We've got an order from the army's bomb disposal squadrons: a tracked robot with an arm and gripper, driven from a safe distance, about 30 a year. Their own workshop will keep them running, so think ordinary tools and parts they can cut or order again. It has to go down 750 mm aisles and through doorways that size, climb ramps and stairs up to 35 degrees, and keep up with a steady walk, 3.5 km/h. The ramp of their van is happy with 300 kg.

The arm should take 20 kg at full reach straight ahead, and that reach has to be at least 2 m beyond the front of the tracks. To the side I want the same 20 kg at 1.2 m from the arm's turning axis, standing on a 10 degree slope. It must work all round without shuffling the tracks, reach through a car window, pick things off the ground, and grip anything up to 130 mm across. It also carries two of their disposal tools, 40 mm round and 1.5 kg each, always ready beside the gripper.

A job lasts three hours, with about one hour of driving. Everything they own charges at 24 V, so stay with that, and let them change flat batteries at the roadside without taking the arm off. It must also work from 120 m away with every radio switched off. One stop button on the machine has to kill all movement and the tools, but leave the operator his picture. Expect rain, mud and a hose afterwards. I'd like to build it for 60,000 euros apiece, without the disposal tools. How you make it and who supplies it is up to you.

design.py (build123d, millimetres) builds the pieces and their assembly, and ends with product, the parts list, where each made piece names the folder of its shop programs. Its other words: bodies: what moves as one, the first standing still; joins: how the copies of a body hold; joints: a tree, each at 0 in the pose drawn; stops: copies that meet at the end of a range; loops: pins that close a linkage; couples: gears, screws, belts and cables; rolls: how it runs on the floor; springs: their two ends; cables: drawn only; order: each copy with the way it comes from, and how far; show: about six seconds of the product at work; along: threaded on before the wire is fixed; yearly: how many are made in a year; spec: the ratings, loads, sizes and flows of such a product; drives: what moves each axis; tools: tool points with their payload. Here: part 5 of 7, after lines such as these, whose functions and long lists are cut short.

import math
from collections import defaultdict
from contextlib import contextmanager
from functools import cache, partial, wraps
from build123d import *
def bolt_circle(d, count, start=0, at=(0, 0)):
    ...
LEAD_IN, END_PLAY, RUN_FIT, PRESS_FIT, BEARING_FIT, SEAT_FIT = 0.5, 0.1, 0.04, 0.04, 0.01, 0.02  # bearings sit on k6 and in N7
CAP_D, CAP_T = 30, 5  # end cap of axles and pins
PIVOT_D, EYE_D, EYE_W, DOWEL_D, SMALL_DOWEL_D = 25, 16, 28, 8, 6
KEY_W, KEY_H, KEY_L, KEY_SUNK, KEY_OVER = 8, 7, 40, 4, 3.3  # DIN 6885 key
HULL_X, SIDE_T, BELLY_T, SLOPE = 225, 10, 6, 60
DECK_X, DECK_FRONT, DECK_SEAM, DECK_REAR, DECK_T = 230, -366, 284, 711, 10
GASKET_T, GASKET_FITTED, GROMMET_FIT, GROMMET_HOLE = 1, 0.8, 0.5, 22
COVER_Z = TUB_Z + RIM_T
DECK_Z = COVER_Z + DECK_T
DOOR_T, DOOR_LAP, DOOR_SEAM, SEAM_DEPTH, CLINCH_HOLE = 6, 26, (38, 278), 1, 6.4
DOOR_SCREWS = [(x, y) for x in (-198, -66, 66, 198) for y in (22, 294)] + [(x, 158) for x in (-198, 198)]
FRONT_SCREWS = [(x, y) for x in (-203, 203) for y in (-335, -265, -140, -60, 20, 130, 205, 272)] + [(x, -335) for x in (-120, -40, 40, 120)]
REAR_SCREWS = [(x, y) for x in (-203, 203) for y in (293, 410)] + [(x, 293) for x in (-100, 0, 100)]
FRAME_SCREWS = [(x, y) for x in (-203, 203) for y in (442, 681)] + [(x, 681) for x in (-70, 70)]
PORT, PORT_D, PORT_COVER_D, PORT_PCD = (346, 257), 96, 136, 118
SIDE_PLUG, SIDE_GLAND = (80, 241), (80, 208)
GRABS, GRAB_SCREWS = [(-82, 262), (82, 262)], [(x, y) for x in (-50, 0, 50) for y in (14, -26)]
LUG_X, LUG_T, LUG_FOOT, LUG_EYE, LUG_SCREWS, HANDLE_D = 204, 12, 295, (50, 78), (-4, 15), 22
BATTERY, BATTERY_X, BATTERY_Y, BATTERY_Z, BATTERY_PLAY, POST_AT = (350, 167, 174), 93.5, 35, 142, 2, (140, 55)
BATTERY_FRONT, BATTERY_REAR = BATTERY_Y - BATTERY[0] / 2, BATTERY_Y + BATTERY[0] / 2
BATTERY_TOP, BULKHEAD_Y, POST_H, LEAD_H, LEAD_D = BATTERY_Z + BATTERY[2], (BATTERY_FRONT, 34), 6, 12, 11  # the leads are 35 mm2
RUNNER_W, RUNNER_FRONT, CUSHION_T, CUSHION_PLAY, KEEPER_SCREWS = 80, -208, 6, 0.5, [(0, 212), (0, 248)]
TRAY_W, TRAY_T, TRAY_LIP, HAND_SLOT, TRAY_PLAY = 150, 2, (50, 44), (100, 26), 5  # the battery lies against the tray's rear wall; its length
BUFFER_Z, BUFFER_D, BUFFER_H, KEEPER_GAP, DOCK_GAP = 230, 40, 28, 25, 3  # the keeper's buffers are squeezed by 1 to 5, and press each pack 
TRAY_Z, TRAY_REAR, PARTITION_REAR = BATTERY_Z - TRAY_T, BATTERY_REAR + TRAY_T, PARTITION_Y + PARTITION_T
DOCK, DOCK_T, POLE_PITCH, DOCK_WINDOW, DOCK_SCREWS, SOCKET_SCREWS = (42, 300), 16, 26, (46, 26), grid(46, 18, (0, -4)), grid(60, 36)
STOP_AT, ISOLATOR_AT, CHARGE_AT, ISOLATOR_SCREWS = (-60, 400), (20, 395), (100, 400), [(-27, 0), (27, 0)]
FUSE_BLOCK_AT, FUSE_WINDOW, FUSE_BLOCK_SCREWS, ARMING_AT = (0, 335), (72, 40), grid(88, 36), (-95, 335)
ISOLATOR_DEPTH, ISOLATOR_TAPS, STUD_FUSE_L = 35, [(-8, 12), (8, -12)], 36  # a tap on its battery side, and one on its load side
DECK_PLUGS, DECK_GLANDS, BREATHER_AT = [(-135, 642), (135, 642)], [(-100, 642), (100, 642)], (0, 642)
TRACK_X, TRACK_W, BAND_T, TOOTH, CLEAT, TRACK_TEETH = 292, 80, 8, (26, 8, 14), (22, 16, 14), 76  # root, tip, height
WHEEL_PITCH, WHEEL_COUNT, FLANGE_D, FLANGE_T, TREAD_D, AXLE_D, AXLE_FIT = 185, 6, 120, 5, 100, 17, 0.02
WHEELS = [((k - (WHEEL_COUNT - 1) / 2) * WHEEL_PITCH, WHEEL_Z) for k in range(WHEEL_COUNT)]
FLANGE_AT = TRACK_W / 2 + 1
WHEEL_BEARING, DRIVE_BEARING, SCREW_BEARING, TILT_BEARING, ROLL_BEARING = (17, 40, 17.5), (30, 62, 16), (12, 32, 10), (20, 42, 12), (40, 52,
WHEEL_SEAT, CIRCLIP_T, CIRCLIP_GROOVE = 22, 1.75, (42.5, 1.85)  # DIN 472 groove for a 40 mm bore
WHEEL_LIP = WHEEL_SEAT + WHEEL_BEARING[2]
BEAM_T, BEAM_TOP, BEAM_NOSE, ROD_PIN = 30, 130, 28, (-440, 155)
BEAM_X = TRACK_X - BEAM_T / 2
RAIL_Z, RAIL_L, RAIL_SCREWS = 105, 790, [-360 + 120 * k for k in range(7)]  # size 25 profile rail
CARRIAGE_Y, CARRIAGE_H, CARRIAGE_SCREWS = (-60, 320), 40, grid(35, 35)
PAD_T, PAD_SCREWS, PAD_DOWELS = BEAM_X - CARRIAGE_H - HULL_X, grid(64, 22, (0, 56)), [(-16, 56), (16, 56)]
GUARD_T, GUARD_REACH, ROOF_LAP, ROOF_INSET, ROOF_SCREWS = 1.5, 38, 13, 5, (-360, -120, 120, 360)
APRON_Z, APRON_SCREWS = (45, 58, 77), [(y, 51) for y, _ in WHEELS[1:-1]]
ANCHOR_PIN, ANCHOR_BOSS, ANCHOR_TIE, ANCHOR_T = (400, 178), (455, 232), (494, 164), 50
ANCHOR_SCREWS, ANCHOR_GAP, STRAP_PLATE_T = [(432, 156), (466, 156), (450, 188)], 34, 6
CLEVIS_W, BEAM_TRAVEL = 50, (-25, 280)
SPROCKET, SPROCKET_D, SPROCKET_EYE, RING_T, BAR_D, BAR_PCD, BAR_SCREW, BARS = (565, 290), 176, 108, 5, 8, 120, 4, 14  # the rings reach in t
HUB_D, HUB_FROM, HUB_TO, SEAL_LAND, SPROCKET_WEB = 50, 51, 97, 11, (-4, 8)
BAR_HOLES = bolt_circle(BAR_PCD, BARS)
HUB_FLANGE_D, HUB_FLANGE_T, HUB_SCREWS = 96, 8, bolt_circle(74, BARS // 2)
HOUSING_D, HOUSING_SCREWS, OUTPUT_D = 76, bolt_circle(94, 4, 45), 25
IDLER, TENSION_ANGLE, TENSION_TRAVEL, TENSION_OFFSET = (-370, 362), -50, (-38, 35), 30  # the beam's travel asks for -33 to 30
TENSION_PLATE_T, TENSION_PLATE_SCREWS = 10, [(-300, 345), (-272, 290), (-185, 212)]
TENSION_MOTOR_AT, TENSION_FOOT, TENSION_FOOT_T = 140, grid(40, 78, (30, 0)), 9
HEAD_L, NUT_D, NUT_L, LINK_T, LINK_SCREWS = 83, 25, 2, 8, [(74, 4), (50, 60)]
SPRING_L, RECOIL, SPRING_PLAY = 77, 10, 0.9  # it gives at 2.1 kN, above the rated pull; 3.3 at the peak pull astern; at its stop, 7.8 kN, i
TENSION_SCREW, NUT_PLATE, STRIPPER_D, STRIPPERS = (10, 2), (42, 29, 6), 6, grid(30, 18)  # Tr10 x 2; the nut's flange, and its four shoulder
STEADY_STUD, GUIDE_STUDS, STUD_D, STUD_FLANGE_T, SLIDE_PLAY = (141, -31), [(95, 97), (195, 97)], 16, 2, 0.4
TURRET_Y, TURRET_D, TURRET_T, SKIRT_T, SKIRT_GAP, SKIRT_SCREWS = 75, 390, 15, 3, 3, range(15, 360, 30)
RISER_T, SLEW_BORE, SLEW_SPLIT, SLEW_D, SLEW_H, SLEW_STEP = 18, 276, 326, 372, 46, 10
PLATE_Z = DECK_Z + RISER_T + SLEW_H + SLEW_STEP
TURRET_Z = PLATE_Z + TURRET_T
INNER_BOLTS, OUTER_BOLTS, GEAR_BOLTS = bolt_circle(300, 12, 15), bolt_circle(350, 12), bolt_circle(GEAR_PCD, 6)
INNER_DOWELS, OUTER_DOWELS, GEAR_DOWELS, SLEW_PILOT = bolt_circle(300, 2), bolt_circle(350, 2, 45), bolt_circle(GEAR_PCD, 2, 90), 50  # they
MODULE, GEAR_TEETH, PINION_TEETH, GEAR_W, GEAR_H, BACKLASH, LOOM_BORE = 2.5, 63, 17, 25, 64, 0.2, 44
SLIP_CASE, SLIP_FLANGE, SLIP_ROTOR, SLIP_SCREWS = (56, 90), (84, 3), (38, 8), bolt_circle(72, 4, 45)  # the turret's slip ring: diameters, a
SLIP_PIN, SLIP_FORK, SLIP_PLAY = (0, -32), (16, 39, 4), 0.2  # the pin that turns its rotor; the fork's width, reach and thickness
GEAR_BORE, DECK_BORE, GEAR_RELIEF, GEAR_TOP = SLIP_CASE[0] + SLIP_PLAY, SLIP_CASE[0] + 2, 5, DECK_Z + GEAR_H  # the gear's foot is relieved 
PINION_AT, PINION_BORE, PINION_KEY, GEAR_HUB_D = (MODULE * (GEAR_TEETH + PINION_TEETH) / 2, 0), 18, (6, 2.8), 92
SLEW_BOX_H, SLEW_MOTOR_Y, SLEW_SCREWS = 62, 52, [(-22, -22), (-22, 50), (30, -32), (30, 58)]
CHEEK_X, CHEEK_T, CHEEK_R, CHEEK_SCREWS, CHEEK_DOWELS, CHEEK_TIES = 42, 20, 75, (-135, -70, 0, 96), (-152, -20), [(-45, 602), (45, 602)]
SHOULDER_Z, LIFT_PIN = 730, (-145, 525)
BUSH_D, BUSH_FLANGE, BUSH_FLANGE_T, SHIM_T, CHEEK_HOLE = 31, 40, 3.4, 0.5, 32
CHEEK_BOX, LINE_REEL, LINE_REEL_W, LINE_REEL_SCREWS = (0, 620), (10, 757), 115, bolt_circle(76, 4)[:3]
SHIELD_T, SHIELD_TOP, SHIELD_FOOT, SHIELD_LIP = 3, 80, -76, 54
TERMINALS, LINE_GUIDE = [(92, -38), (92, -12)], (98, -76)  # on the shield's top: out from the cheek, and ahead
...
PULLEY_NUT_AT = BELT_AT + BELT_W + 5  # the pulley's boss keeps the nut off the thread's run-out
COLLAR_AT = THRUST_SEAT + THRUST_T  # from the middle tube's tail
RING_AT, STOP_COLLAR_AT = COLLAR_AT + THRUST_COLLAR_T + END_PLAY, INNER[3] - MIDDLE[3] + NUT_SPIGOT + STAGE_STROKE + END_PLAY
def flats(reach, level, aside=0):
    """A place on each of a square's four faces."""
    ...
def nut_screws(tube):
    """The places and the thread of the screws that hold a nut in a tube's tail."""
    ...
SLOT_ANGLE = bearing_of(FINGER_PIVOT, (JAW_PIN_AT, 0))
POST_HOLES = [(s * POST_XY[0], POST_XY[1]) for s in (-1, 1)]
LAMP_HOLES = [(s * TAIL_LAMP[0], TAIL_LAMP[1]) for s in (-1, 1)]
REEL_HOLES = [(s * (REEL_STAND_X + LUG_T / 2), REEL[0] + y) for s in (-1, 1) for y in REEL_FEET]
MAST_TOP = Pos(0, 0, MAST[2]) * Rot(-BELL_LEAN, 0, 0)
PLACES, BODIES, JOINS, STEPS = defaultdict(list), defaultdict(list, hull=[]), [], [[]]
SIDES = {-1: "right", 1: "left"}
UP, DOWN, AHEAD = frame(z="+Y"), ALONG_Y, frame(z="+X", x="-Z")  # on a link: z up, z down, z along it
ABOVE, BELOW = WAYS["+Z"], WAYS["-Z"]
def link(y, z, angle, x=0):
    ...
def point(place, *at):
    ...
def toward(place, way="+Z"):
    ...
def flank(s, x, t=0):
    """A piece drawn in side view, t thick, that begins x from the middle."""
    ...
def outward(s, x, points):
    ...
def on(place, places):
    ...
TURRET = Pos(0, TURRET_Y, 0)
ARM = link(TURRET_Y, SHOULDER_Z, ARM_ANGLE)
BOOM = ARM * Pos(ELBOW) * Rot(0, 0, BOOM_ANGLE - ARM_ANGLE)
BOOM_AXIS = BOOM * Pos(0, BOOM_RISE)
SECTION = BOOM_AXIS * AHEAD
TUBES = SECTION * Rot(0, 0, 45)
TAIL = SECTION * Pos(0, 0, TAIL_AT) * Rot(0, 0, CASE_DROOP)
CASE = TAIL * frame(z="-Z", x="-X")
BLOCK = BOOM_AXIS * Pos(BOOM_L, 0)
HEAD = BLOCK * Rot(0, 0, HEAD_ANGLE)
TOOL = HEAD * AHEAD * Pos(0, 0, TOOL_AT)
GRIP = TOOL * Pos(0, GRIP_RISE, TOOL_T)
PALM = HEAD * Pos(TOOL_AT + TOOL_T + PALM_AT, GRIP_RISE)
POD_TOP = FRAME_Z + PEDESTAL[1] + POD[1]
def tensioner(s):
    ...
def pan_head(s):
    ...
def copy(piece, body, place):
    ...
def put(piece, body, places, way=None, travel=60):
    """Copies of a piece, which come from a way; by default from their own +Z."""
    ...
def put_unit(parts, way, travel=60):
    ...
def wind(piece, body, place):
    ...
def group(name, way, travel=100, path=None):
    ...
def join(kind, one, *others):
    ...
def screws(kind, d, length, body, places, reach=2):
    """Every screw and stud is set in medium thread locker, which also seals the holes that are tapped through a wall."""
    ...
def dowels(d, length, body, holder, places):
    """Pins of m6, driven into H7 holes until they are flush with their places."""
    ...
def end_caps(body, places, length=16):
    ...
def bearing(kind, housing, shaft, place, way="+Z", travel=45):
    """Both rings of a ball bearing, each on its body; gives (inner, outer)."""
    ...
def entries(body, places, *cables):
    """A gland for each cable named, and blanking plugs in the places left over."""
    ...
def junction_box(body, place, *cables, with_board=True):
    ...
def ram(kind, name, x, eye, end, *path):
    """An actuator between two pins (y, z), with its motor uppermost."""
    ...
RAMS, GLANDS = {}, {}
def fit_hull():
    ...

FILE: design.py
def fit_batteries():
    for s, side in SIDES.items():
        pack = Pos(s * BATTERY_X, BATTERY_Y, BATTERY_Z)
        dock = Pos(s * BATTERY_X + DOCK[0], TRAY_REAR, DOCK[1]) * ALONG_Y
        with group(f"{side} battery pack", WAYS["-Y"], 600):
            tray = put("Battery tray", "hull", pack * ALONG_X)
            put("Battery plug", "hull", dock, "-Z")
            screws("Flush", 3, 8, "hull", on(dock, spots("+Z", TRAY_T, DOCK_SCREWS)))
            join("glue", tray, put("Battery", "hull", pack * Rot(0, 0, -90), travel=200))  # mounting tape
            for piece, end in (("Main fuse", -1), ("Battery lug", 1)):
                put(piece, "hull", pack * Pos(POST_AT[1], end * POST_AT[0], BATTERY[2] + POST_H), travel=20)
    keeper = Pos(0, BATTERY_FRONT - KEEPER_GAP, 0) * ALONG_Y
    put("Keeper standoff", "hull", on(keeper, spots("+Z", -KEEPER_GAP, KEEPER_SCREWS)), travel=20)
    with group("battery keeper", WAYS["-Y"], 250):
        put("Battery keeper", "hull", keeper)
        put("Battery buffer", "hull", on(keeper, spots("-Z", 0, BUFFERS)), travel=20)
    put("Keeper knob", "hull", on(keeper, spots("+Z", BELLY_T, KEEPER_SCREWS)), travel=20)
    bow = ALONG_X * BOW
    with group("bow cover", toward(bow), 40):
        put("Bow cover", "hull", bow)
        put("Bow cover seal", "hull", bow * Rot(0, 180, 0))
        for grab in on(bow, spots("+Z", DOOR_T, GRABS)):
            put("Chest handle", "hull", grab)  # bedded in sealant
            screws("Button", 5, 8, "hull", on(grab, spots("+Z", 2, GRAB_SCREWS)))
    screws("Flush", 5, 18, "hull", on(bow, spots("+Z", DOOR_T, DOOR_SCREWS)))  # greased, without thread locker


def fit_traction(s):
    side, (at,) = SIDES[s], outward(s, HULL_X, [SPROCKET])
    body, spun = f"{side} sprocket", at * Rot(0, 0, s * (track_stations()[0][1] + 180 / BARS))
    STEPS[-1].append({"put": [copy("Traction motor", "hull", at), copy("Traction output", body, spun)], "path": [[-s * 45, 0, 0], [0, 0, 200]]})
    keys = [spun * Pos(d / 2 - KEY_SUNK, 0, z) * ALONG_X for z, d in zip(KEY_AT, (OUTPUT_D, DRIVE_BEARING[0]))]
    with group(f"{side} final drive", (s, 0, 0)):
        housing = put("Drive housing", "hull", at)  # its flange is bedded in sealant
        join("press", housing, put("Shaft seal", "hull", at * Pos(0, 0, HUB_FROM), "-Z", 75))
        outboard = bearing("Drive", "hull", body, at * Pos(0, 0, HUB_FROM - DRIVE_BEARING[2]), "-Z", 65)
        put("Drive spacer", body, at * Pos(0, 0, DRIVE_BEARING[2]), "-Z")
        put("Drive sleeve", "hull", at * Pos(0, 0, DRIVE_BEARING[2]), "-Z")
        inner, outer = zip(outboard, bearing("Drive", "hull", body, at, "-Z"))
        join("press", housing, *outer)
        join("snap", housing, put("Drive circlip", "hull", at * Pos(0, 0, -END_PLAY), "-Z", 12))
        join("press", put("Drive shaft", body, spun, "-Z", 120), *inner)
        put("Drive key", body, keys[0], travel=10)
        put("Drive key", body, keys[1], (s, 0, 0))
    screws("Cap", 8, 35, "hull", on(at, spots("+Z", 10, HOUSING_SCREWS)))
    middle = spun * Pos(0, 0, TRACK_X - HULL_X)
    with group(body, (s, 0, 0)):
        plate = put("Sprocket", body, middle)
        join("glue", plate, *put("Sprocket pin", body, on(middle, spots("+Z", 0, BAR_HOLES))))  # retaining compound, centred in a jig
        for face in both_faces(middle, FLANGE_AT):
            put("Sprocket ring", body, face, travel=15)
            screws("Flush", BAR_SCREW, 12, body, on(face, spots("+Z", RING_T, BAR_HOLES)))
        put("Sprocket hub", body, spun, travel=80)
        screws("Cap", 8, 20, body, on(middle, spots("+Z", SPROCKET_WEB[1] + HUB_FLANGE_T, HUB_SCREWS)))
    put("Hub washer", body, at * Pos(0, 0, HUB_TO))
    screws("Cap", 10, 25, body, at * Pos(0, 0, HUB_TO + CAP_T))
    put("Port seal", "hull", outward(s, HULL_X, [PORT]))
    put("Port cover", "hull", outward(s, HULL_X + GASKET_FITTED, [PORT]))
    screws("Button", 5, 20, "hull", outward(s, HULL_X + GASKET_FITTED + 10, bolt_circle(PORT_PCD, 4, 45, PORT)))
    put("Cable plug", "hull", outward(s, HULL_X, [SIDE_PLUG]))
    entries("hull", outward(s, HULL_X, [SIDE_GLAND]), f"{side} tensioner")


def fit_wheel(s, carrier, name, at, double):
    """One wheel, or one on each side of the carrier, on a fixed axle."""
    (out,) = outward(s, TRACK_X, [at])
    put("Through axle" if double else "Stub axle", carrier, out, "-Z")
    for body, half in [(name, out), (f"{name} inboard", out * Rot(180, 0, 0))][:1 + double]:
        put("Wheel spacer", carrier, half * Pos(0, 0, BEAM_T / 2), travel=30)
        with group(body, toward(half), 30):
            wheel = put("Road wheel", body, half)
            join("press", wheel, bearing("Wheel", body, carrier, half * Pos(0, 0, WHEEL_SEAT), "-Z", 30)[1])
            join("snap", wheel, put("Wheel circlip", body, half * Pos(0, 0, WHEEL_SEAT), "-Z", 10))
        put("Wheel cap", carrier, half, travel=15)
        screws("Flush", 6, 18, carrier, half * Pos(0, 0, FLANGE_AT + CAP_T))
        ROAD_WHEELS[s].append((body, carrier, wheel, half * Pos(0, 0, (WHEEL_SEAT + WHEEL_LIP) / 2)))


ROAD_WHEELS = defaultdict(list)


def fit_running_gear(s):
    side, out = SIDES[s], (s, 0, 0)
    beam, carrier = f"{side} beam", f"{side} idler carrier"
    with group(beam, out):
        put("Wheel beam", beam, flank(s, TRACK_X))
        rail, *carriages = outward(-s, -BEAM_X, [(y, RAIL_Z) for y in (0, *CARRIAGE_Y)])
        guide = put("Guide rail", beam, rail)
        screws("Cap", 6, 25, beam, on(rail, spots("+Z", 13, [(x, 0) for x in RAIL_SCREWS])))
        join("press", guide, *put("Rail cap", beam, on(rail, spots("+Z", 19.5, [(x, 0) for x in RAIL_SCREWS])), travel=10))
        for k in range(1, WHEEL_COUNT - 1):
            fit_wheel(s, beam, f"{side} wheel {k + 1}", WHEELS[k], False)
        inboard = Pos(s * BEAM_X, 0, 0) * Rot(0, 0, 90 + 90 * s)
        put("Rail apron", beam, inboard * ALONG_Y, "+X")
        screws("Button", 4, 10, beam, outward(-s, GUARD_T - BEAM_X, APRON_SCREWS))
        for place, y, end in zip(carriages, CARRIAGE_Y, (-1, 1)):
            put("Guide carriage", "hull", place, (0, end, 0), 400)
            foot = frame((s * HULL_X, y, RAIL_Z), *(("+X", "+Y") if s > 0 else ("-X", "-Y")))
            put("Carriage pad", "hull", foot, "-Z")
            screws("Flush", 6, 20, "hull", on(foot, spots("-Z", 0, CARRIAGE_SCREWS)))
        for k in (0, WHEEL_COUNT - 1):
            fit_wheel(s, beam, f"{side} wheel {k + 1}", WHEELS[k], True)
        put("Rail roof", beam, inboard * Pos(0, 0, BEAM_TOP) * Rot(0, 0, 180))
        screws("Button", 4, 10, beam, spots("+Z", BEAM_TOP + GUARD_T, [(s * (BEAM_X + ROOF_INSET), y) for y in ROOF_SCREWS]))
    # The rail lines its two pads up; they are bedded on the welded hull in epoxy shim, then reamed with it and pinned
    screws("Cap", 8, 22, "hull", outward(s, HULL_X + PAD_T, PAD_HOLES))
    dowels(SMALL_DOWEL_D, 20, "hull", f"Hull side-{1 + (s > 0)}", outward(s, HULL_X + PAD_T, PAD_PINS))

    block = put("Anchor block", "hull", flank(s, HULL_X, ANCHOR_T), out, 130)
    screws("Cap", 10, 60, "hull", outward(s, HULL_X + ANCHOR_T, ANCHOR_SCREWS))
    ram("Side", f"{side} ram", s * TRACK_X, ANCHOR_PIN, ROD_PIN, [0, 0, 40], [s * 100, 0, 0])
    join("press", block, *put("Anchor pin", "hull", outward(s, HULL_X, [ANCHOR_PIN]), travel=95))
    put("Clevis pin", beam, outward(s, TRACK_X, [ROD_PIN]), "-Z")
    end_caps(beam, outward(s, TRACK_X + CLEVIS_W / 2 + END_PLAY, [ROD_PIN]))
    strap = HULL_X + ANCHOR_T + ANCHOR_GAP
    put("Anchor spacer", "hull", outward(s, HULL_X + ANCHOR_T, [ANCHOR_TIE]))
    put("Anchor strap", "hull", flank(s, strap, STRAP_PLATE_T), out)
    screws("Cap", 10, 100, "hull", outward(s, strap + STRAP_PLATE_T, [ANCHOR_TIE]))
    end_caps("hull", outward(s, strap + STRAP_PLATE_T, [ANCHOR_PIN]))
    put(f"{side.capitalize()} tensioner plate", "hull", flank(s, HULL_X, TENSION_PLATE_T), out)
    screws("Flush", 8, 20, "hull", outward(s, PLATE_X, TENSION_PLATE_SCREWS))
    put("Steady stud", "hull", outward(s, PLATE_X, on_tensioner([STEADY_STUD])))
    put("Guide stud", "hull", outward(s, PLATE_X, on_tensioner(GUIDE_STUDS)))
    slide, layer = tensioner(s), lambda x: flank(s, x, LINK_T) * Pos(IDLER) * Rot(0, 0, TENSION_ANGLE)
    with group(f"{side} tensioner", out, 120):
        put("Idler head", carrier, slide)
        put("Steady link", carrier, layer(BEAM_X - LINK_T), (-s, 0, 0))
        fit_wheel(s, carrier, f"{side} idler", IDLER, True)
        motor = slide * Pos(TENSION_MOTOR_AT, TENSION_OFFSET) * Rot(90 - 90 * s, 0, 0)
        nut = slide * Pos(HEAD_L - NUT_L, TENSION_OFFSET) * ALONG_X
        put("Recoil spring", carrier, nut * Pos(0, 0, -SPRING_L), travel=75)
        put("Tensioner nut", f"{side} tensioner nut", nut, travel=30)
        put("Stripper screw", carrier, on(nut, spots("+Z", NUT_L, STRIPPERS)), travel=25)  # they draw the springs up to their preload
        put_unit([("Tensioner motor", "hull", motor), ("Tensioner screw", f"{side} tensioner screw", motor * ALONG_X)], toward(slide, "+X"), 150)
        put("Link spacer", carrier, outward(-s, LINK_T - BEAM_X, on_tensioner(LINK_SCREWS)))
        put(f"{side.capitalize()} guide link", carrier, layer(GUIDE_X), (-s, 0, 0))
        screws("Flush", 10, 60, carrier, outward(-s, -GUIDE_X, on_tensioner(LINK_SCREWS)))
    screws("Cap", 6, 16, "hull", outward(s, PLATE_X + TENSION_FOOT_T, TENSION_FOOT_HOLES))
    end_caps("hull", outward(s, PLATE_X + STEADY_L, on_tensioner([STEADY_STUD])), 55)
    end_caps("hull", outward(s, PLATE_X + GUIDE_L, on_tensioner(GUIDE_STUDS)), 35)
    wind("Track", "hull", flank(s, TRACK_X))  # endless: it is laid over the wheels with the idler drawn in, and runs round them


def fit_handle(end):
    foot = Pos(0, TURRET_Y + end * LUG_FOOT, DECK_Z) * Rot(0, 0, 90 + 90 * end)
    put("Handle lug", "hull", [foot * flank(s, LUG_X, LUG_T) for s in SIDES], ABOVE)
    screws("Flush", 6, 20, "hull", spots("-Z", COVER_Z, lug_holes(end)))
    put("Handle bar", "hull", foot * Pos(-LUG_X, *LUG_EYE) * ALONG_X, ABOVE)
    screws("Button", 8, 25, "hull", [foot * p for s in SIDES for p in outward(s, LUG_X + LUG_T, [LUG_EYE])])


def fit_turret():
    put("Turret deck seal", "hull", Pos(0, 0, COVER_Z))
    with group("turret module", ABOVE):
        deck = put("Turret deck", "hull", Pos(0, 0, COVER_Z))
        put("Ring riser", "hull", TURRET * Pos(0, 0, DECK_Z))  # both faces are bedded in sealant
        put("Slew gear", "hull", TURRET * Pos(0, 0, DECK_Z))
        dowels(DOWEL_D, 24, "hull", deck, on(TURRET, spots("-Z", COVER_Z, GEAR_DOWELS)))
        screws("Cap", 8, 25, "hull", on(TURRET, spots("-Z", COVER_Z, GEAR_BOLTS)))
        slip_ring = TURRET * Pos(0, 0, GEAR_TOP)
        put_unit([("Turret slip ring stator", "hull", slip_ring), ("Turret slip ring rotor", "turret", slip_ring)], ABOVE, 100)  # its flange is bedded in sealant
        screws("Flush", 4, 12, "hull", on(slip_ring, spots("+Z", SLIP_FLANGE[1], SLIP_SCREWS)))
        ring = TURRET * Pos(0, 0, DECK_Z + RISER_T)
        put_unit([("Slewing inner ring", "hull", ring), ("Slewing outer ring", "turret", ring)], ABOVE)
        dowels(DOWEL_D, 40, "hull", deck, on(TURRET, spots("-Z", COVER_Z, INNER_DOWELS)))
        screws("Cap", 10, 45, "hull", on(TURRET, spots("-Z", COVER_Z, INNER_BOLTS)))
        with group("turret", ABOVE):
            plate = put("Turret plate", "turret", TURRET * Pos(0, 0, PLATE_Z))
            put("Turret skirt", "turret", TURRET * Pos(0, 0, DECK_Z + SKIRT_GAP), BELOW)  # bedded in sealant
            screws("Button", 4, 10, "turret", on(TURRET, skirt_screws(TURRET_D / 2, TURRET_Z)))
            dowels(SMALL_DOWEL_D, 20, "turret", plate, on(TURRET, spots("+Z", TURRET_Z, [SLIP_PIN])))
            motor, pinion = TURRET * Pos(*PINION_AT, TURRET_Z), TURRET * Pos(*PINION_AT, PINION_Z)
            put_unit([("Slew motor", "turret", motor), ("Slew shaft", "pinion", motor)], ABOVE)  # bedded in sealant
            screws("Cap", 6, 75, "turret", on(motor, spots("+Z", SLEW_BOX_H, SLEW_SCREWS)))
            put("Slew pinion", "pinion", pinion, BELOW)
            end_caps("pinion", [pinion * frame(z="-Z")])
            for s, side in SIDES.items():
                cheek = put(f"{side.capitalize()} cheek", "turret", TURRET * flank(s, CHEEK_X, CHEEK_T), ABOVE, 80)
                join("press", cheek, *put("Pivot bush", "turret", outward(s, CHEEK_X, [(TURRET_Y, SHOULDER_Z)]), "-Z", 30))
            join("press", "Right cheek-1", put("Cheek grommet", "turret", TURRET * frame((-CHEEK_X, *CHEEK_BOX), "+X", "+Z"), travel=30))
            dowels(DOWEL_D, 24, "turret", plate, on(TURRET, spots("-Z", PLATE_Z, CHEEK_PINS)))
            screws("Cap", 8, 30, "turret", on(TURRET, spots("-Z", PLATE_Z, CHEEK_FEET)))
            put("Cheek tie", "turret", on(TURRET, spots("+X", -CHEEK_X, CHEEK_TIES)), ABOVE, 220)
            screws("Button", 10, 40, "turret", [TURRET * p for s in SIDES for p in outward(s, CHEEK_X + CHEEK_T, CHEEK_TIES)])
        dowels(DOWEL_D, 24, "turret", plate, on(TURRET, spots("+Z", TURRET_Z, OUTER_DOWELS)))
        # The split grommet goes round the rotor's leads, once they are through the plate and the pin is in its fork
        STEPS[-1].append({"put": [grommet := copy("Turret grommet", "turret", TURRET * Pos(0, 0, TURRET_Z))], "path": [[0, 0, TURRET_T + 1], [0, -TURRET_D / 2 - LOOM_BORE, 0]]})
        join("press", plate, grommet)
        screws("Cap", 8, 30, "turret", on(TURRET, spots("+Z", TURRET_Z, OUTER_BOLTS)))
        fit_handle(-1)
    screws("Flush", 6, 18, "hull", spots("+Z", DECK_Z, FRONT_SCREWS))


def arm_face(hand):
    """The outer face of the arm's right (1) or left (-1) side."""
    return ARM * frame((0, 0, hand * ARM_W / 2), "+Z" if hand > 0 else "-Z")


def both_faces(place, level):
    return on(place, spots("+Z", level) + spots("-Z", -level))

def fit_arm():
    taper, rim = math.degrees(math.asin((ARM_ROOT - ARM_NECK[2]) / ARM_NECK[0])), ARM_ROOT - ARM_T
    with group("lower arm", ABOVE, 160):
        right = put("Right arm side", "lower arm", ARM * Pos(0, 0, ARM_GAP / 2))
        inside = [put("Arm boss", "lower arm", ARM, "-Z")]
        inside += put("Arm web", "lower arm", [ARM * Rot(0, 0, -taper) * Pos(WEB_FROM, rim) * DOWN, ARM * Rot(0, 0, taper) * Pos(WEB_FROM, -rim) * UP], toward(ARM, "-Z"))
        inside += [put("Arm crown", "lower arm", ARM * Pos(CROWN_AT) * Rot(0, 0, CROWN_ANGLE) * UP, toward(ARM, "-Z"))]
        join("weld", right, put("Cross boss", "lower arm", ARM * Pos(*CROSS_PIN, ARM_GAP / 2 - SPACER_L), "-Z"))
        with group("left arm side", toward(ARM, "-Z")):
            left = put("Left arm side", "lower arm", ARM * Pos(0, 0, -ARM_W / 2))
            join("weld", left, put("Cross boss", "lower arm", ARM * Pos(*CROSS_PIN, -ARM_GAP / 2)))
        join("weld", right, *inside)
        join("weld", left, *inside)
    put("Pivot shim", "lower arm", both_faces(ARM, ARM_W / 2), WAYS["+Y"], 100)
    shaft = put("Shoulder pin", "lower arm", ARM, travel=130)
    screws("Flush", 8, 30, "lower arm", on(ARM, spots("-X", -BOSS_D / 2)))
    join("glue", shaft, put("Sensor magnet", "lower arm", ARM * Pos(0, 0, CHEEK_X + CHEEK_T - 3.5)))
    cheek = TURRET * frame((-CHEEK_X - CHEEK_T, 0, 0), "-X", "-Y")
    put("Angle sensor", "turret", cheek * Pos(0, SHOULDER_Z))
    screws("Cap", 4, 10, "turret", on(cheek * Pos(0, SHOULDER_Z), spots("+Z", 4, SENSOR_SCREWS)))
    reel = cheek * Pos(-LINE_REEL[0], LINE_REEL[1])
    put("Line reel", "turret", reel)
    shield = reel * ALONG_X
    put("Line shield", "turret", shield, "+Y", 80)
    screws("Cap", 6, 130, "turret", on(reel, spots("+Z", LINE_REEL_W + SHIELD_T, LINE_REEL_SCREWS)))
    *posts, guide = on(shield, spots("+X", SHIELD_TOP + SHIELD_T / 2, [*TERMINALS, LINE_GUIDE]))
    put("Binding post", "turret", posts, travel=10)
    put("Line guide", "turret", guide, travel=10)
    junction_box("turret", cheek * Pos(CHEEK_BOX) * Rot(0, 0, 180), "angle sensor", "turret lamp", "slew motor")
    screws("Button", 4, 8, "turret", on(TURRET, outward(1, CHEEK_X + CHEEK_T, CHEEK_STUDS)))
    for hand, at in LONG_BOX_AT.items():
        join("press", right if hand > 0 else left, put("Open grommet", "lower arm", arm_face(hand) * Pos(at[0] - BOX_LOOM, 0), travel=20))
        put("Loom seal", "lower arm", arm_face(hand) * Pos(at), travel=30)
        cover = arm_face(hand) * Pos(*at, GASKET_FITTED)
        put("Loom cover", "lower arm", cover, travel=30)
        screws("Button", 4, 30, "lower arm", on(cover, spots("+Z", LONG_BOX[2], box_screws(LONG_BOX))))
        entries("lower arm", on(cover, spots("+X", LONG_BOX[0] / 2, COVER_GLANDS[::hand]) + spots("+Z", LONG_BOX[2], COVER_PORTS)), f"{SIDES[-hand]} boom motor", f"{SIDES[-hand]} boom sensor")
    join("press", right, put("Arm grommet", "lower arm", arm_face(1) * Pos(ARM_BOX_AT), travel=20))
    junction_box("lower arm", arm_face(1) * Pos(ARM_BOX_AT) * Rot(0, 0, 180))

    foot, top, elbow, tail = link(TURRET_Y + LIFT_PIN[0], LIFT_PIN[1], 0), ARM * Pos(CROSS_PIN), ARM * Pos(ELBOW), BOOM * Pos(CRADLE_PIN)
    ram("Lift", "lift ram", 0, point(foot)[1:], point(top)[1:], [0, -70, 0])
    put("Eye spacer", "turret", both_faces(foot, CHEEK_X - SPACER_L), WAYS["-Y"], 45)
    put("Lift pin", "turret", foot, "-Z", 130)
    end_caps("turret", on(foot, spots("+Z", CHEEK_X + CHEEK_T)))
    put("Lamp standoff", "turret", TURRET * Pos(*TURRET_LAMP, TURRET_Z))
    put("Work lamp", "turret", TURRET * Pos(*TURRET_LAMP, TURRET_Z + 25))
    put("Cross shaft", "lower arm", top, travel=160)
    screws("Set", 8, 8, "lower arm", on(top, spots("-Y", -(CROSS_D - RUN_FIT) / 2 - 8, [(0, s * (ARM_GAP - SPACER_L) / 2) for s in SIDES])))
    put("Shaft sleeve", "lower arm", both_faces(top, ARM_W / 2), travel=80)
    with group("cradle", ABOVE):
        cradle = put("Cradle", "boom", BOOM)
        join("press", cradle, *put("Pivot bush", "boom", both_faces(BOOM, -CRADLE_W / 2), "-Z", 25))
        put("Cross shaft", "boom", tail, travel=150)
        screws("Set", 8, 10, "boom", on(tail, spots("-Y", -(CROSS_D - RUN_FIT) / 2 - 10)))
        put("Clamp saddle", "boom", [SECTION * Pos(0, 0, u) for u in CLAMP_AT[:2]], "+Y")
        screws("Cap", 8, 60, "boom", on(BOOM, spots("-Y", -CRADLE_TOP, SADDLE_HOLES)))
    put("Pivot shim", "lower arm", both_faces(elbow, ARM_GAP / 2 - SHIM_T), toward(ARM, "+Y"), 50)
    put("Elbow pin", "lower arm", elbow, "-Z", 80)
    end_caps("lower arm", on(elbow, spots("+Z", ARM_W / 2)))
    for s, side in SIDES.items():
        ram("Boom", f"{side} boom ram", s * RAM_X, point(top)[1:], point(tail)[1:], [s * 40, 0, 0])
    end_caps("lower arm", both_faces(top, RAM_X + EYE_W / 2 + END_PLAY))
    end_caps("boom", both_faces(tail, RAM_X + EYE_W / 2 + END_PLAY))


def fit_boom():
    ahead, astern = toward(BOOM, "+X"), toward(BOOM, "-X")
    with group("telescope", toward(BOOM, "+Y"), 80):
        tail = TAIL * Pos(0, 0, MIDDLE[3] - TAIL_AT)
        screw = put("Lead screw", "lead screw", TAIL)
        put("Screw collar", "lead screw", TAIL, "-Z", 75)
        dowels(COLLAR_PIN_D, SCREW_COLLAR[0], "lead screw", screw, on(TAIL, spots("-X", -SCREW_COLLAR[0] / 2, [(0, SCREW_COLLAR[1] / 2)])))
        first = put("First nut", "middle tube", TUBES * Pos(0, 0, MIDDLE[3]), travel=SCREW_END)
        put("Collar bearing", "middle tube", tail * Pos(0, 0, THRUST_SEAT), travel=SCREW_END)
        with group("hollow screw", ahead, SCREW_END):
            collar = tail * Pos(0, 0, COLLAR_AT)
            join("braze", put("Key collar", "hollow screw", collar), put("Hollow screw", "hollow screw", collar))
        join("glue", first, put("Thrust ring", "middle tube", tail * Pos(0, 0, RING_AT), travel=SCREW_END))  # set to its end play in high-strength thread locker
        second = put("Second nut", "inner tube", TUBES * Pos(0, 0, INNER[3]), travel=SCREW_END)
        stop = tail * Pos(0, 0, STOP_COLLAR_AT)
        put("Stop collar", "hollow screw", stop, travel=15)
        dowels(STOP_PIN_D, STOP_D, "hollow screw", "Hollow screw-1", on(stop, spots("-X", -STOP_D / 2, [(0, COLLAR_T / 2)])))
        for stage, tube in (("Middle", MIDDLE), ("Inner", INNER)):
            put(f"{stage} slide", f"{stage.lower()} tube", TUBES * Pos(0, 0, tube[3] - SLIDE_L), travel=600)
        for body, tube, nut in (("inner tube", INNER, second), ("middle tube", MIDDLE, first)):
            join("glue", put(body.capitalize(), body, TUBES, travel=860), nut)  # epoxy
            places, thread = nut_screws(tube)
            screws("Flush", thread, 8, body, on(TUBES, places))
        with group("outer tube", astern, 860):
            outer = put("Outer tube", "boom", TUBES)
            join("weld", outer, put("Tail flange", "boom", TAIL, "-Z"))
        for stage, body, tube in (("Outer", "boom", OUTER), ("Middle", "middle tube", MIDDLE)):
            mouth = TUBES * Pos(0, 0, tube[4])
            with group(f"{stage.lower()} guide", ahead, 110):
                join("glue", f"{stage} tube-1", put(f"{stage} guide", body, mouth))
                put(f"{stage} wiper", body, mouth * Pos(0, 0, LINER_L), "-Z")
                put(f"{stage} liner", body, mouth, "-Z")
            screws("Button", 4, 8, body, on(TUBES, flats(tube[0] / 2 + GLAND_WALL, tube[4] - GLAND_L / 2)))
        join("glue", "Inner tube-1", put("Head spigot", "inner tube", TUBES * Pos(0, 0, INNER[4])))
        screws("Button", 5, 10, "inner tube", on(TUBES, flats(INNER[0] / 2, INNER[4] - SPIGOT_SCREW)))
        with group("belt case", astern, 70):
            case = put("Belt case", "boom", CASE)
            inner, rings = zip(*[bearing("Screw", "boom", "lead screw", CASE * Pos(0, 0, z), "-Z") for z in (SCREW_BEARING[2], 0)])
            join("press", case, *rings)
        join("press", "Lead screw-1", *inner)
        screws("Cap", 6, 35, "boom", on(CASE, spots("+Z", CASE_FLOOR, TAIL_SCREWS)))
        motor, pinion = TAIL * Pos(-BELT_SPAN, 0), CASE * Pos(BELT_SPAN, 0) * Rot(0, 0, 180)
        with group("telescope motor", ahead):
            put_unit([("Extend motor", "boom", motor), ("Extend shaft", "telescope rotor", motor)], ahead)
            put("Motor pulley", "telescope rotor", pinion)
            screws("Set", 4, 6, "telescope rotor", on(pinion, spots("+X", 10, [(0, 26)])))
        put("Screw pulley", "lead screw", CASE * Rot(0, 0, 180))
        put("Pulley nut", "lead screw", CASE * Pos(0, 0, PULLEY_NUT_AT))
        wind("Timing belt", "boom", CASE)  # endless: it slides on together with the screw pulley
        # The motor's face is bedded in non-setting sealant; it is levered outward to 130 N in each strand, and screwed tight
        screws("Cap", 6, 40, "boom", on(pinion, spots("+Z", CASE_FLOOR, MOTOR_SCREWS)))
        put("Belt case seal", "boom", CASE * Pos(0, 0, CASE_L))
        put("Belt lid", "boom", CASE * Pos(0, 0, CASE_L + GASKET_FITTED))
        screws("Button", 4, 12, "boom", on(CASE, spots("+Z", CASE_L + GASKET_FITTED + LID_T, CASE_SCREWS)))
    put("Clamp saddle", "boom", SECTION * Pos(0, 0, CLAMP_AT[2]), "-Y", 40)
    for u, lever in zip(CLAMP_AT, LEVER_ANGLES):
        clamp = SECTION * Pos(0, 0, u)
        join("clamp", outer, put("Clamp cap", "boom", clamp, "+Y"))
        screws("Cap", 8, 35, "boom", on(clamp, spots("+Y", CLAMP_EAR_T, [(-CLAMP_BOLT, 0)])))
        put("Clamp lever", "boom", clamp * frame((CLAMP_BOLT, CLAMP_EAR_T, 0), "+Y") * Rot(0, 0, lever))
    face = -CLAMP_EAR - BRACKET_T
    with group("boom boxes", toward(BOOM, "-Z")):
        join("press", put("Box bracket", "boom", BOOM_AXIS * Pos(0, 0, face)), *put("Sensor grommet", "boom", on(BOOM_AXIS, spots("-Z", face, [PITCH_SENSOR])), travel=20))
        put("Sensor seal", "boom", BOOM_AXIS * Pos(*PITCH_SENSOR, -CLAMP_EAR))
        sensor = BOOM_AXIS * Pos(*PITCH_SENSOR, GASKET_FITTED - CLAMP_EAR)
        put("Pitch sensor", "boom", sensor)
        screws("Cap", 4, 30, "boom", on(sensor, spots("+Z", 25, SENSOR_SCREWS)))
        for k, place in enumerate(on(BOOM_AXIS, spots("-Z", face, BOOM_BOXES))):
            junction_box("boom", place * Rot(0, 0, 180), "telescope motor", with_board=k > 0)
    screws("Button", 6, 16, "boom", on(BOOM_AXIS, spots("-Z", face, shifted(BRACKET_SCREWS, (CLAMP_AT[2], 0)))))


def fit_gripper():
    housing = put("Roll housing", "head", GRIP)
    motor = GRIP * Pos(0, 0, ROLL_WEB[0])
    put_unit([("Roll motor", "head", motor), ("Roll shaft", "gripper", motor)], toward(GRIP, "-Z"), 125)
    screws("Button", 4, 12, "head", on(GRIP, spots("+Z", ROLL_WEB[1], ROLL_MOTOR_SCREWS)))
    with group("spindle", toward(GRIP), 120):
        spindle = put("Roll spindle", "gripper", GRIP)
        put("Roll cap", "head", GRIP * Pos(0, 0, ROLL_L), "-Z", 120)
        front = bearing("Roll", "head", "gripper", GRIP * Pos(0, 0, ROLL_L - ROLL_BEARING[2]), "-Z", 115)
        for piece, body in (("Roll spacer", "gripper"), ("Roll sleeve", "head")):
            put(piece, body, GRIP * Pos(0, 0, ROLL_SEAT + ROLL_BEARING[2]), "-Z", 110)
        rear = bearing("Roll", "head", "gripper", GRIP * Pos(0, 0, ROLL_SEAT), "-Z")
        join("snap", spindle, put("Spindle circlip", "gripper", GRIP * Pos(0, 0, ROLL_SEAT), "-Z", 40))
        ring = GRIP * Pos(0, 0, SPINDLE_FROM)
        _, rotor = put_unit([("Slip ring stator", "head", ring), ("Slip ring rotor", "gripper", ring)], toward(GRIP, "-Z"), 35)
    join("press", spindle, front[0], rear[0])
    join("press", housing, front[1], rear[1])
    join("glue", spindle, rotor)  # retaining compound
    screws("Set", 4, 12, "head", on(GRIP, spots("-Y", -SLIP_RING_SIZE[1] / 2 - 10, [(0, ROLL_LEADS[1])])))
    screws("Cap", 3, 12, "head", on(GRIP, spots("+Z", ROLL_L + ROLL_CAP_T, ROLL_CAP_SCREWS)))
    with group("palm", toward(GRIP)):  # the actuator is plugged to the slip ring's lead before it goes into the spindle
        palm = put("Palm", "gripper", PALM)
        put_unit([("Jaw actuator", "gripper", GRIP * Pos(0, 0, PALM_AT)), ("Jaw rod", "jaw rod", PALM)], toward(GRIP, "-Z"))
        screws("Cap", 3, 16, "gripper", on(GRIP, spots("+Z", PALM_AT + PALM_BASE, JAW_SCREWS)))
    screws("Cap", 4, 16, "gripper", on(GRIP, spots("+Z", PALM_AT + PALM_BASE, PALM_SCREWS)))
    for body, turn in (("upper finger", 0), ("lower finger", 180)):
        pivot = PALM * Rot(turn, 0, 0) * Pos(FINGER_PIVOT)
        with group(body, toward(pivot, "+Y")):
            join("glue", put("Finger", body, pivot), *put("Finger pad", body, [pivot * Pos(VEE) * Rot(0, 0, a) * face for a, face in zip(VEE_FLANKS, (DOWN, UP))], travel=3))
            put("Jaw block", f"{body} block", PALM * Rot(turn, 0, 0) * Pos(JAW_PIN_AT, 0, FINGER_LEVER) * Rot(0, 0, SLOT_ANGLE), travel=12)
        join("press", palm, put("Finger pin", "gripper", pivot * Pos(0, 0, -PALM_W / 2)))
    join("glue", "Jaw rod-1", put("Jaw pin", "jaw rod", PALM * Pos(JAW_PIN_AT, 0, 1 - FINGER_W / 2)))
    put("Lead cover", "head", GRIP, "+Y")  # bedded in sealant
    screws("Button", 4, 25, "head", on(GRIP, spots("+Y", ROLL_D / 2 + COVER_H, [(0, z) for z in ROLL_COVER_SCREWS])))


def fit_head():
    tip = "inner tube"
    with group("head drive", toward(BLOCK, "+X")):
        block = put("Head block", tip, BLOCK)
        left = bearing("Tilt", tip, "head", BLOCK * Pos(0, 0, TILT_SHOULDERS[0] - TILT_BEARING[2]), "-Z")
        put("Bearing spacer", "head", BLOCK * Pos(0, 0, TILT_SHOULDERS[0]))
        right = bearing("Worm wheel", tip, "head", BLOCK * Pos(0, 0, TILT_SHOULDERS[1]))
        put("Yoke spacer", "head", BLOCK * Pos(0, 0, YOKE_LEFT), "-Z")
        (worm,) = on(BLOCK, spots("+Y", 0, [WORM_AT]))
        join("press", block, left[1], right[1], *[put(bush, tip, place) for bush, place in zip(("Worm bush", "Worm foot bush"), both_faces(worm, WORM_SLOT + 0.5))])
        put("Worm thrust bearing", "worm", both_faces(worm, WORM_L / 2), toward(BLOCK))
        put_unit([("Worm", "worm", worm), ("Worm wheel", "head", HEAD)], toward(BLOCK))
        put("Yoke", "head", HEAD, "+X", 100)
        join("press", put("Tilt pin", "head", HEAD, "-Z", 100), left[0], right[0])
        screws("Flush", 8, 25, "head", on(HEAD, spots("+Z", YOKE_RIGHT + YOKE_T, WHEEL_SCREWS)))
        put("Pivot cap", "head", HEAD * Pos(0, 0, YOKE_RIGHT + YOKE_T), travel=15)
        screws("Flush", 6, 16, "head", HEAD * Pos(0, 0, YOKE_RIGHT + YOKE_T + CAP_T))
        motor = worm * Pos(0, 0, BLOCK_H)
        put_unit([("Tilt gear head", tip, motor), ("Tilt motor", tip, motor), ("Tilt motor shaft", "worm", motor)], toward(motor), 80)
        screws("Cap", 6, 80, tip, on(BLOCK, spots("+Y", BLOCK_H + TILT_FOOT_H, TILT_SCREWS)))
        put("Worm cover", tip, BLOCK * Pos(0, 0, BLOCK_RIGHT))
        screws("Button", 4, 8, tip, on(BLOCK, spots("+Z", BLOCK_RIGHT + WORM_COVER_T, WORM_COVER_SCREWS)))
        face = BLOCK_LEFT - BRACKET_T
        put("Head plate", tip, BLOCK * Pos(0, 0, face), "-Z")
        screws("Button", 6, 16, tip, on(BLOCK, spots("-Z", face, HEAD_PLATE_SCREWS)))
        junction_box(tip, BLOCK * frame((*HEAD_BOX, face), "-Z", "-Y"), "head camera", "head lamp", "tilt motor")
    put("Locking pin", tip, BLOCK * Pos(BLOCK_REAR + SOCKET_L / 2, 0, SOCKET_WALL))

    disc = HEAD * Pos(DISC_AT, YOKE_TOP + DISC_T) * DOWN
    camera, cheek = HEAD * Pos(DISC_AT, CAMERA_Y, CAMERA_Z), CAMERA[1] / 2 + TRUNNION + FORK_T
    put("Camera ring", "head", disc, "-Z")
    put("Camera bracket", "head", camera * AHEAD, "+Y")
    screws("Cap", 6, 30, "head", on(disc, spots("-Z", -FORK_T, DISC_SCREWS)))
    put("Camera", "head", camera * UP)
    screws("Button", 5, 10, "head", on(camera, spots("+Z", cheek, SIDE_SCREWS) + spots("-Z", -cheek, SIDE_SCREWS)))
    for piece, at in (("Lamp driver", DRIVER_AT), ("Spot lamp", SPOT_AT)):
        put(piece, "head", disc * frame((*at, 0), "-Z"), "-Y")
        screws("Flush", 5, 25, "head", on(disc, spots("+Z", DISC_T, shifted(SPOT_SCREWS, at))))
    put("Camera hood", "head", camera * AHEAD, "+Y", 100)
    screws("Button", 4, 8, "head", on(camera * UP, spots("+Z", CAMERA[2] + HOOD_T, HOOD_SCREWS)))

    with group("tool carrier", toward(HEAD, "+X"), 120):
        fit_gripper()
        join("press", put("Tool block", "head", TOOL, "-Z", 80), *put("Wrist grommet", "head", on(TOOL, spots("-Z", -TOOL_PAD_T, [TOOL_HOLE_AT]))))
        screws("Cap", 5, 80, "head", on(TOOL, spots("-Z", -TOOL_PAD_T, shifted(ROLL_SCREWS, (0, GRIP_RISE)))))
        put("Tool bar", "head", HEAD * AHEAD, "-Z")
        screws("Flush", 8, 30, "head", on(TOOL, spots("-Y", -SOCKET_WALL, [(0, TOOL_REAR + TOOL_SOCKET_L / 2)])))
        for s in SIDES:
            clamp = TOOL * Pos(s * BARREL[0], BARREL[1]) * Rot(0, 0, 90 - 90 * s)
            barrel = put("Tool barrel", "head", clamp, "+X")
            join("clamp", barrel, put("Barrel cap", "head", clamp, "+X"))
            put("Barrel screw", "head", on(clamp, spots("+X", BARREL_CAP_T, [(y, TOOL_T / 2) for y in (-BARREL_BOLT, BARREL_BOLT)])))
            join("press", barrel, put("Standoff gauge", "head", clamp * Pos(0, 0, BARREL_END)))
        rail = HEAD * Pos(0, TOOL_BOTTOM) * DOWN
        with group("sight", toward(rail)):
            put("Tool rail", "head", rail)
            put("Sighting camera", "head", rail * Pos(SIGHT_AT, 0, RAIL_T))
            put("Camera screw", "head", on(rail, spots("-Z", 0, shifted(SIGHT_SCREWS, (SIGHT_AT, 0)))))
            lamp = rail * frame((ILLUMINATOR_AT, 0, 0), "-Z")
            put("Illuminator", "head", lamp)
            screws("Cap", 4, 10, "head", on(lamp, spots("+Z", 5, ILLUMINATOR_SCREWS)))
            put("Line connector", "head", rail * Pos(*CONNECTOR_AT, RAIL_T))
            screws("Cap", 5, 12, "head", on(rail, spots("-Z", 0, shifted(SPOT_SCREWS, CONNECTOR_AT))))
        screws("Button", 6, 16, "head", on(rail, spots("+Z", RAIL_T, [(TOOL_AT + TOOL_T / 2, y) for y in TOOL_RAIL_SCREWS])))
    put("Locking pin", "head", HEAD * Pos(YOKE_LOCK, 0, SOCKET_WALL))


def fit_pod(s):
    side, head, pod = SIDES[s], pan_head(s), Pos(s * POD_AT[0], POD_AT[1], 0) * Rot(0, 0, 90 - 90 * s)
    put_unit([("Pan base", "hull", head), ("Pan body", f"{side} camera pan", head), ("Tilt platform", f"{side} camera", head)], ABOVE)
    put("Camera", f"{side} camera", head * Pos(0, 0, PLATFORM_H))
    put("Camera screw", f"{side} camera", on(head, spots("-Z", PLATFORM_H - 5, CAMERA_SCREWS)))
    case, pedestal = pod * Pos(0, 0, POD_TOP - POD[1] / 2) * ALONG_X, pod * Pos(0, 0, FRAME_Z + PEDESTAL[1] / 2) * ALONG_Y
    box = put("Deck box", "hull", case, BELOW)
    screws("Cap", 5, 16, "hull", on(head, spots("-Z", -POD[2], PAN_SCREWS)))
    join("press", box, *put("Blanking grommet", "hull", on(pedestal, spots("+Y", PEDESTAL[1] / 2 + POD[2], PAN_SCREWS[2:])), travel=20))
    join("press", put("Pedestal", "hull", pedestal, BELOW), *put("Deck grommet", "hull", on(pedestal, spots("-Y", PEDESTAL[1] / 2 - PEDESTAL[2], PAN_SCREWS[:2])), travel=20))
    screws("Cap", 6, 14, "hull", on(pedestal, spots("-Y", PEDESTAL[1] / 2 - PEDESTAL[2], POD_FEET)))
    entries("hull", on(case, spots("+X", POD[0] / 2, [POD_GLAND]) + spots("-X", -POD[0] / 2, [POD_GLAND]))[::s], f"{side} aerial", *["tether"] * (s > 0))
    put("Radio switch", "hull", on(case, spots("+X", POD[0] / 2, [POD_SWITCH])))
    put("Converter", "hull", on(pedestal, spots("-X", PEDESTAL[0] / 2 - PEDESTAL[2])), WAYS["+Y"], 120)
    screws("Flush", 5, 12, "hull", on(pedestal, spots("+X", PEDESTAL[0] / 2, CONVERTER_SCREWS)))
    put("Deck box seal", "hull", both_faces(case, POD[3] / 2), travel=20)
    for lid, unit in zip(both_faces(case, POD[3] / 2 + GASKET_FITTED), ("Radio", "Tether interface") if s > 0 else ("Video transmitter", "Video switch")):
        with group(unit.lower(), toward(lid), 40):
            put("Deck box lid", "hull", lid)
            put(unit, "hull", lid * frame(z="-Z"))
            screws("Button", 4, 10, "hull", on(lid, spots("+Z", POD_LID_T, MODULE_SCREWS)))
        screws("Button", 4, 10, "hull", on(lid, spots("+Z", POD_LID_T, POD_LID_SCREWS)))
    return on(case, spots("+X", POD[0] / 2, [POD_PLUG]) + spots("-X", -POD[0] / 2, [POD_PLUG]))

def fit_reel():
    axle = Pos(0, *REEL) * ALONG_X
    core = put("Reel core", "reel", axle)
    put("Reel flange", "reel", both_faces(axle, REEL_W / 2))
    screws("Button", 5, 16, "reel", on(axle, spots("+Z", REEL_W / 2 + REEL_FLANGE_T, REEL_SCREWS) + spots("-Z", -REEL_W / 2 - REEL_FLANGE_T, REEL_SCREWS)))
    shaft = put("Reel axle", "reel", axle, travel=220)
    dowels(SMALL_DOWEL_D, 50, "reel", shaft, on(axle, spots("+X", 25)))
    put("Fibre coupler", "reel", axle * Pos(0, FIBRE_POCKET[1] + COUPLER[0] / 2), "+Y", 30)
    screws("Button", 3, 6, "reel", on(axle, spots("+Y", FIBRE_POCKET[1] + COUPLER_FOOT[0], COUPLER_SCREWS)), 20)
    join("linked", core, wind("Tether", "reel", axle))
    put("Drag washer", "hull", both_faces(axle, REEL_STAND_X - DRAG_T))
    for s, side in SIDES.items():
        with group(f"{side} reel stand", (s, 0, 0), 40):
            join("press", put("Reel stand", "hull", Pos(0, REEL[0], FRAME_Z) * flank(s, REEL_STAND_X, LUG_T)), *put("Reel bush", "hull", outward(s, REEL_STAND_X, [REEL])))
    end, crank = axle * Pos(0, 0, REEL_END), axle * Pos(0, 0, -REEL_END - 1 - CAP_T)
    join("glue", shaft, put_unit([("Fibre joint case", "hull", end), ("Fibre joint rotor", "reel", end)], toward(end), 20)[1])
    screws("Button", 4, 12, "hull", on(end, spots("+Z", 3, FIBRE_JOINT_SCREWS)))
    put("Reel crank", "reel", crank, "-Z")
    end_caps("reel", on(crank, spots("-Z", 0)))
    put("Crank knob", "reel", on(crank, spots("-Z", 0, [(0, -CRANK_R)])))


def fit_rear_deck():
    put("Rear cover seal", "hull", Pos(0, 0, COVER_Z), travel=20)
    with group("rear cover", ABOVE, 50):
        put("Rear cover", "hull", Pos(0, 0, COVER_Z))
        for piece, at in (("Stop button", STOP_AT), ("Arming switch", ARMING_AT), ("Fuse block", FUSE_BLOCK_AT), ("Isolator", ISOLATOR_AT), ("Charging socket", CHARGE_AT), ("Breather", BREATHER_AT)):
            put(piece, "hull", Pos(*at, DECK_Z))
        screws("Cap", 5, 12, "hull", spots("+Z", DECK_Z + 5, shifted(ISOLATOR_SCREWS, ISOLATOR_AT)))
        put("Stud fuse", "hull", [p * Rot(0, 0, a) for p, a in zip(spots("-Z", DECK_Z - ISOLATOR_DEPTH, shifted(ISOLATOR_TAPS, ISOLATOR_AT)), (180, -90))], travel=12)
        screws("Cap", 4, 12, "hull", spots("+Z", DECK_Z + 5, shifted(FUSE_BLOCK_SCREWS, FUSE_BLOCK_AT)))
        put("Cable plug", "hull", spots("+Z", DECK_Z, DECK_PLUGS))
        entries("hull", spots("+Z", DECK_Z, DECK_GLANDS), "right lamp", "left lamp")
        fit_handle(1)
    screws("Button", 6, 18, "hull", spots("+Z", DECK_Z, REAR_SCREWS))
    plugs = []
    with group("rear frame", ABOVE, 130):
        bumper = Pos(0, BUMPER_Y, DECK_Z - BUMPER_D / 2) * ALONG_X
        tube = put("Bumper", "hull", bumper)
        put("Tow hook", "tow hook", bumper * Pos(0, 0, HOOK_X), travel=220)
        join("weld", put("Rear frame", "hull", Pos(0, 0, DECK_Z)), tube)
        join("press", tube, *put("Tube plug", "hull", both_faces(bumper, DECK_X), travel=80))
        with group("reel", ABOVE):
            fit_reel()
        screws("Flush", 6, 20, "hull", spots("-Z", DECK_Z, REEL_HOLES))
        put("Reel guard", "hull", Pos(0, 0, FRAME_Z) * ALONG_X, ABOVE, 200)
        screws("Button", 5, 10, "hull", spots("+Z", FRAME_Z + CAGE_T, CAGE_SCREWS))
        for s, side in SIDES.items():
            with group(f"{side} camera pod", ABOVE):
                plugs += fit_pod(s)
        screws("Flush", 6, 16, "hull", spots("-Z", DECK_Z, pod_points(PEDESTAL_FEET)))
        put("Aerial post", "hull", spots("+Z", FRAME_Z, POST_HOLES))
        mast = Pos(*MAST_XY, FRAME_Z)
        put("Tether mast", "hull", mast)
        screws("Cap", 10, 30, "hull", spots("-Z", DECK_Z, POST_HOLES + [MAST_XY]))
        top = mast * MAST_TOP
        put("Fairlead plate", "hull", top)
        screws("Flush", 5, 16, "hull", on(top, spots("+Z", BRACKET_T, MAST_SCREWS)))
        put("Fairlead", "hull", top * Pos(*BELL_AT, BRACKET_T))
        screws("Cap", 4, 16, "hull", on(top, spots("-Z", 0, shifted(BELL_SCREWS, BELL_AT))))
        spot = mast * frame((MAST[0] / 2, 0, MAST_SPOT), "+X", "-Y")
        put("Mast lamp", "hull", spot)
        screws("Cap", 5, 30, "hull", on(spot, spots("-Z", -MAST[0], SPOT_SCREWS)))
        for piece, at in zip(("Video aerial", "Whip aerial"), POST_HOLES):
            put(piece, "hull", Pos(*at, FRAME_Z + POST[2]))
        put("Work lamp", "hull", [p * Rot(0, 0, 180) for p in spots("+Z", FRAME_Z, LAMP_HOLES)])
    for place in spots("+Z", FRAME_Z, FRAME_SCREWS):
        screws("Cap", 6, 28, "hull", place, 280 if place.position.Y < REEL[0] else 800)  # the front pair comes in under the cameras
    put("Cable plug", "hull", plugs, travel=10)


fit_hull()
for hand in SIDES:
    fit_traction(hand)
    fit_running_gear(hand)
fit_turret()
fit_rear_deck()
fit_arm()
fit_boom()
fit_head()
fit_batteries()


# ---------------------------------------------------------------- axes and drives
JOINTS, LOOPS, COUPLES, DRIVES, SPRINGS = [], [], [], [], []


def joint(name, kind, parent, body, place, way="+Z", span=None, **more):
    JOINTS.append({"name": name, "type": kind, "on": parent, "moves": body, "at": point(place), "axis": toward(place, way), **({"range": list(span)} if span else {}), **more})


def drive(name, fixed, moving, rated, peak, speed):
    # Tracks, shoulder, boom, telescope, tilt and roll have brakes; on the other axes "brake" is a worm or screw that locks itself
    DRIVES.append({"joint": name, "by": [fixed, moving], "rated": rated, "peak": peak, "speed": speed, "brake": True})


def couple(follows, leader, follower, driver, **how):
    COUPLES.append({"follows": follows, "drive": leader, "between": [follower, driver], **how})


def ram_joints(name, parent, body, stroke):
    place, length = RAMS[name]
    joint(f"{name} eye", "hinge", parent, f"{name} case", place)
    joint(f"{name} stroke", "slide", f"{name} case", f"{name} rod", place, "+X", stroke)
    LOOPS.append({"between": [f"{name} rod", body], "at": point(place, length, 0), "axis": toward(place)})


for n, (hand, side) in enumerate(SIDES.items(), 1):
    joint(f"{side} track", "hinge", "hull", f"{side} sprocket", Pos(hand * TRACK_X, *SPROCKET) * ALONG_X)
    drive(f"{side} track", f"Traction motor-{n}", f"Traction output-{n}", 96, 200, 800)
    joint(f"{side} track geometry", "slide", "hull", f"{side} beam", Pos(hand * (BEAM_X - 15), 0, RAIL_Z), "+Y", BEAM_TRAVEL)
    ram_joints(f"{side} ram", "hull", f"{side} beam", (-BEAM_TRAVEL[1], -BEAM_TRAVEL[0]))
    drive(f"{side} track geometry", f"Side actuator-{n}", f"Side rod-{n}", 3000, 6000, 20)
    nut = tensioner(hand) * Pos(HEAD_L - NUT_L, TENSION_OFFSET)
    joint(f"{side} tensioner", "slide", "hull", f"{side} tensioner nut", nut, "+X", TENSION_TRAVEL)  # the controller moves it with the beam, to keep the track's length
    joint(f"{side} recoil", "slide", f"{side} tensioner nut", f"{side} idler carrier", nut, "+X", (0, RECOIL))
    SPRINGS.append({"copy": f"Recoil spring-{n}", "from": [f"{side} idler carrier", point(nut, -SPRING_L, 0)], "to": [f"{side} tensioner nut", point(nut)]})
    joint(f"{side} tensioner screw", "hinge", "hull", f"{side} tensioner screw", tensioner(hand) * Pos(TENSION_MOTOR_AT, TENSION_OFFSET), "+X")
    couple(f"{side} tensioner screw", f"{side} tensioner", f"Tensioner screw-{n}", f"Tensioner nut-{n}", ratio=360 / TENSION_SCREW[1], unit=True)
    drive(f"{side} tensioner", f"Tensioner motor-{n}", f"Tensioner screw-{n}", 1500, 2500, 12)
    for body, parent, wheel, place in ROAD_WHEELS[hand]:
        joint(body, "hinge", parent, body, Pos(place.position) * ALONG_X)
        couple(body, f"{side} track", wheel, f"Sprocket-{n}", belt=f"Track-{n}")
    joint(f"{side} camera pan", "hinge", "hull", f"{side} camera pan", pan_head(hand) * Pos(0, 0, PAN_H), span=PAN_RANGE)
    joint(f"{side} camera tilt", "hinge", f"{side} camera pan", f"{side} camera", pan_head(hand) * Pos(0, 0, TILT_H), "-Y", TILT_RANGE)
    drive(f"{side} camera pan", f"Pan base-{n}", f"Pan body-{n}", 4, 8, 30)
    drive(f"{side} camera tilt", f"Pan body-{n}", f"Tilt platform-{n}", 4, 8, 30)

joint("turret", "hinge", "hull", "turret", TURRET * Pos(0, 0, PLATE_Z - SLEW_H / 2), span=(-180, 180))
joint("pinion", "hinge", "turret", "pinion", TURRET * Pos(*PINION_AT, TURRET_Z))
couple("pinion", "turret", "Slew pinion-1", "Slew gear-1", ratio=GEAR_TEETH / PINION_TEETH)
drive("turret", "Slew motor-1", "Slew shaft-1", 200, 300, 12)  # 0.32 Nm x 1482 x 0.42
joint("shoulder", "hinge", "turret", "lower arm", ARM, span=(-ARM_ANGLE, 100 - ARM_ANGLE))
ram_joints("lift ram", "turret", "lower arm", (-310, 50))
drive("shoulder", "Lift actuator-1", "Lift rod-1", 1570, 2000, 6)  # 10 kN, 13 peak, on 157 mm as drawn; the lever is 237 with the arm level and 97 leant back, and 7 kN is the most asked
joint("boom pitch", "hinge", "lower arm", "boom", BOOM, span=(0, 95))  # the actuators' whole stroke: from square to the arm to straight ahead of it, the tail lying on the arm's back
for side in SIDES.values():
    ram_joints(f"{side} boom ram", "lower arm", "boom", (-250, 0))
drive("boom pitch", "Boom actuator-1", "Boom rod-1", 1020, 1320, 6)  # both actuators, 10 kN each on the least lever of 51 mm; only one can be named
joint("telescope", "slide", "boom", "middle tube", SECTION, span=(0, STAGE_STROKE))  # both stages move together: 1000 mm at the head
joint("second stage", "slide", "middle tube", "inner tube", SECTION, span=(0, STAGE_STROKE))
joint("lead screw", "hinge", "boom", "lead screw", CASE)
joint("hollow screw", "hinge", "middle tube", "hollow screw", SECTION * Pos(0, 0, MIDDLE[3]), "-Z")
joint("telescope rotor", "hinge", "boom", "telescope rotor", CASE * Pos(BELT_SPAN, 0))
couple("lead screw", "telescope", "Lead screw-1", "First nut-1", ratio=360 / SCREW_LEAD)
couple("hollow screw", "lead screw", "Key collar-1", "Lead screw-1", ratio=1)
couple("second stage", "hollow screw", "Second nut-1", "Hollow screw-1", ratio=SCREW_LEAD / 360)
STOPS = [{"joint": "telescope", "at": STAGE_STROKE, "between": ["Second nut-1", "Stop collar-1"]}]
couple("telescope rotor", "lead screw", "Motor pulley-1", "Screw pulley-1", belt="Timing belt-1")
drive("telescope", "Extend motor-1", "Extend shaft-1", 2800, 4000, 19)  # 0.7 Nm x 8 x 0.85 on screws of 34% and 24%, at the first stage; half the force and twice the speed at the head
joint("head tilt", "hinge", "inner tube", "head", HEAD, span=(-100, 30))
joint("worm", "hinge", "inner tube", "worm", BLOCK * Pos(WORM_AT[0], 0, WORM_AT[1]), "+Y")
couple("worm", "head tilt", "Worm-1", "Worm wheel-1", ratio=WHEEL_TEETH, unit=True)
drive("head tilt", "Tilt gear head-1", "Tilt motor shaft-1", 190, 270, 13)  # 0.38 Nm x 1400 x 0.36
joint("gripper roll", "hinge", "head", "gripper", GRIP * Pos(0, 0, ROLL_SEAT))  # the open fingers turn clear of the barrels
drive("gripper roll", "Roll motor-1", "Roll shaft-1", 20, 30, 60)
joint("jaws", "slide", "gripper", "jaw rod", PALM, "+X", (0, JAW_STROKE))  # opens the fingertips to 150 mm
drive("jaws", "Jaw actuator-1", "Jaw rod-1", 3000, 4200, 2.5)
for body, turn, block in zip(("upper finger", "lower finger"), (0, 180), PLACES["Jaw block"]):
    joint(body, "hinge", "gripper", body, PALM * Rot(turn, 0, 0) * Pos(FINGER_PIVOT), span=(0, 50))
    joint(f"{body} block", "slide", body, f"{body} block", block, "+X", (-2, 0))
    LOOPS.append({"between": [f"{body} block", "jaw rod"], "at": point(block), "axis": toward(block)})
joint("reel", "hinge", "hull", "reel", Pos(0, *REEL) * ALONG_X, holds_by=["Drag washer-1", "Reel core-1"])
joint("tow hook", "hinge", "hull", "tow hook", PLACES["Tow hook"][0], slack=True)

# ---------------------------------------------------------------- cables
BODY_OF = {name: body for body, names in BODIES.items() for name in names}
CORES = dict(zip("abcdfg", bolt_circle(9.4, 6)), e=(0, 0))  # side by side behind a socket
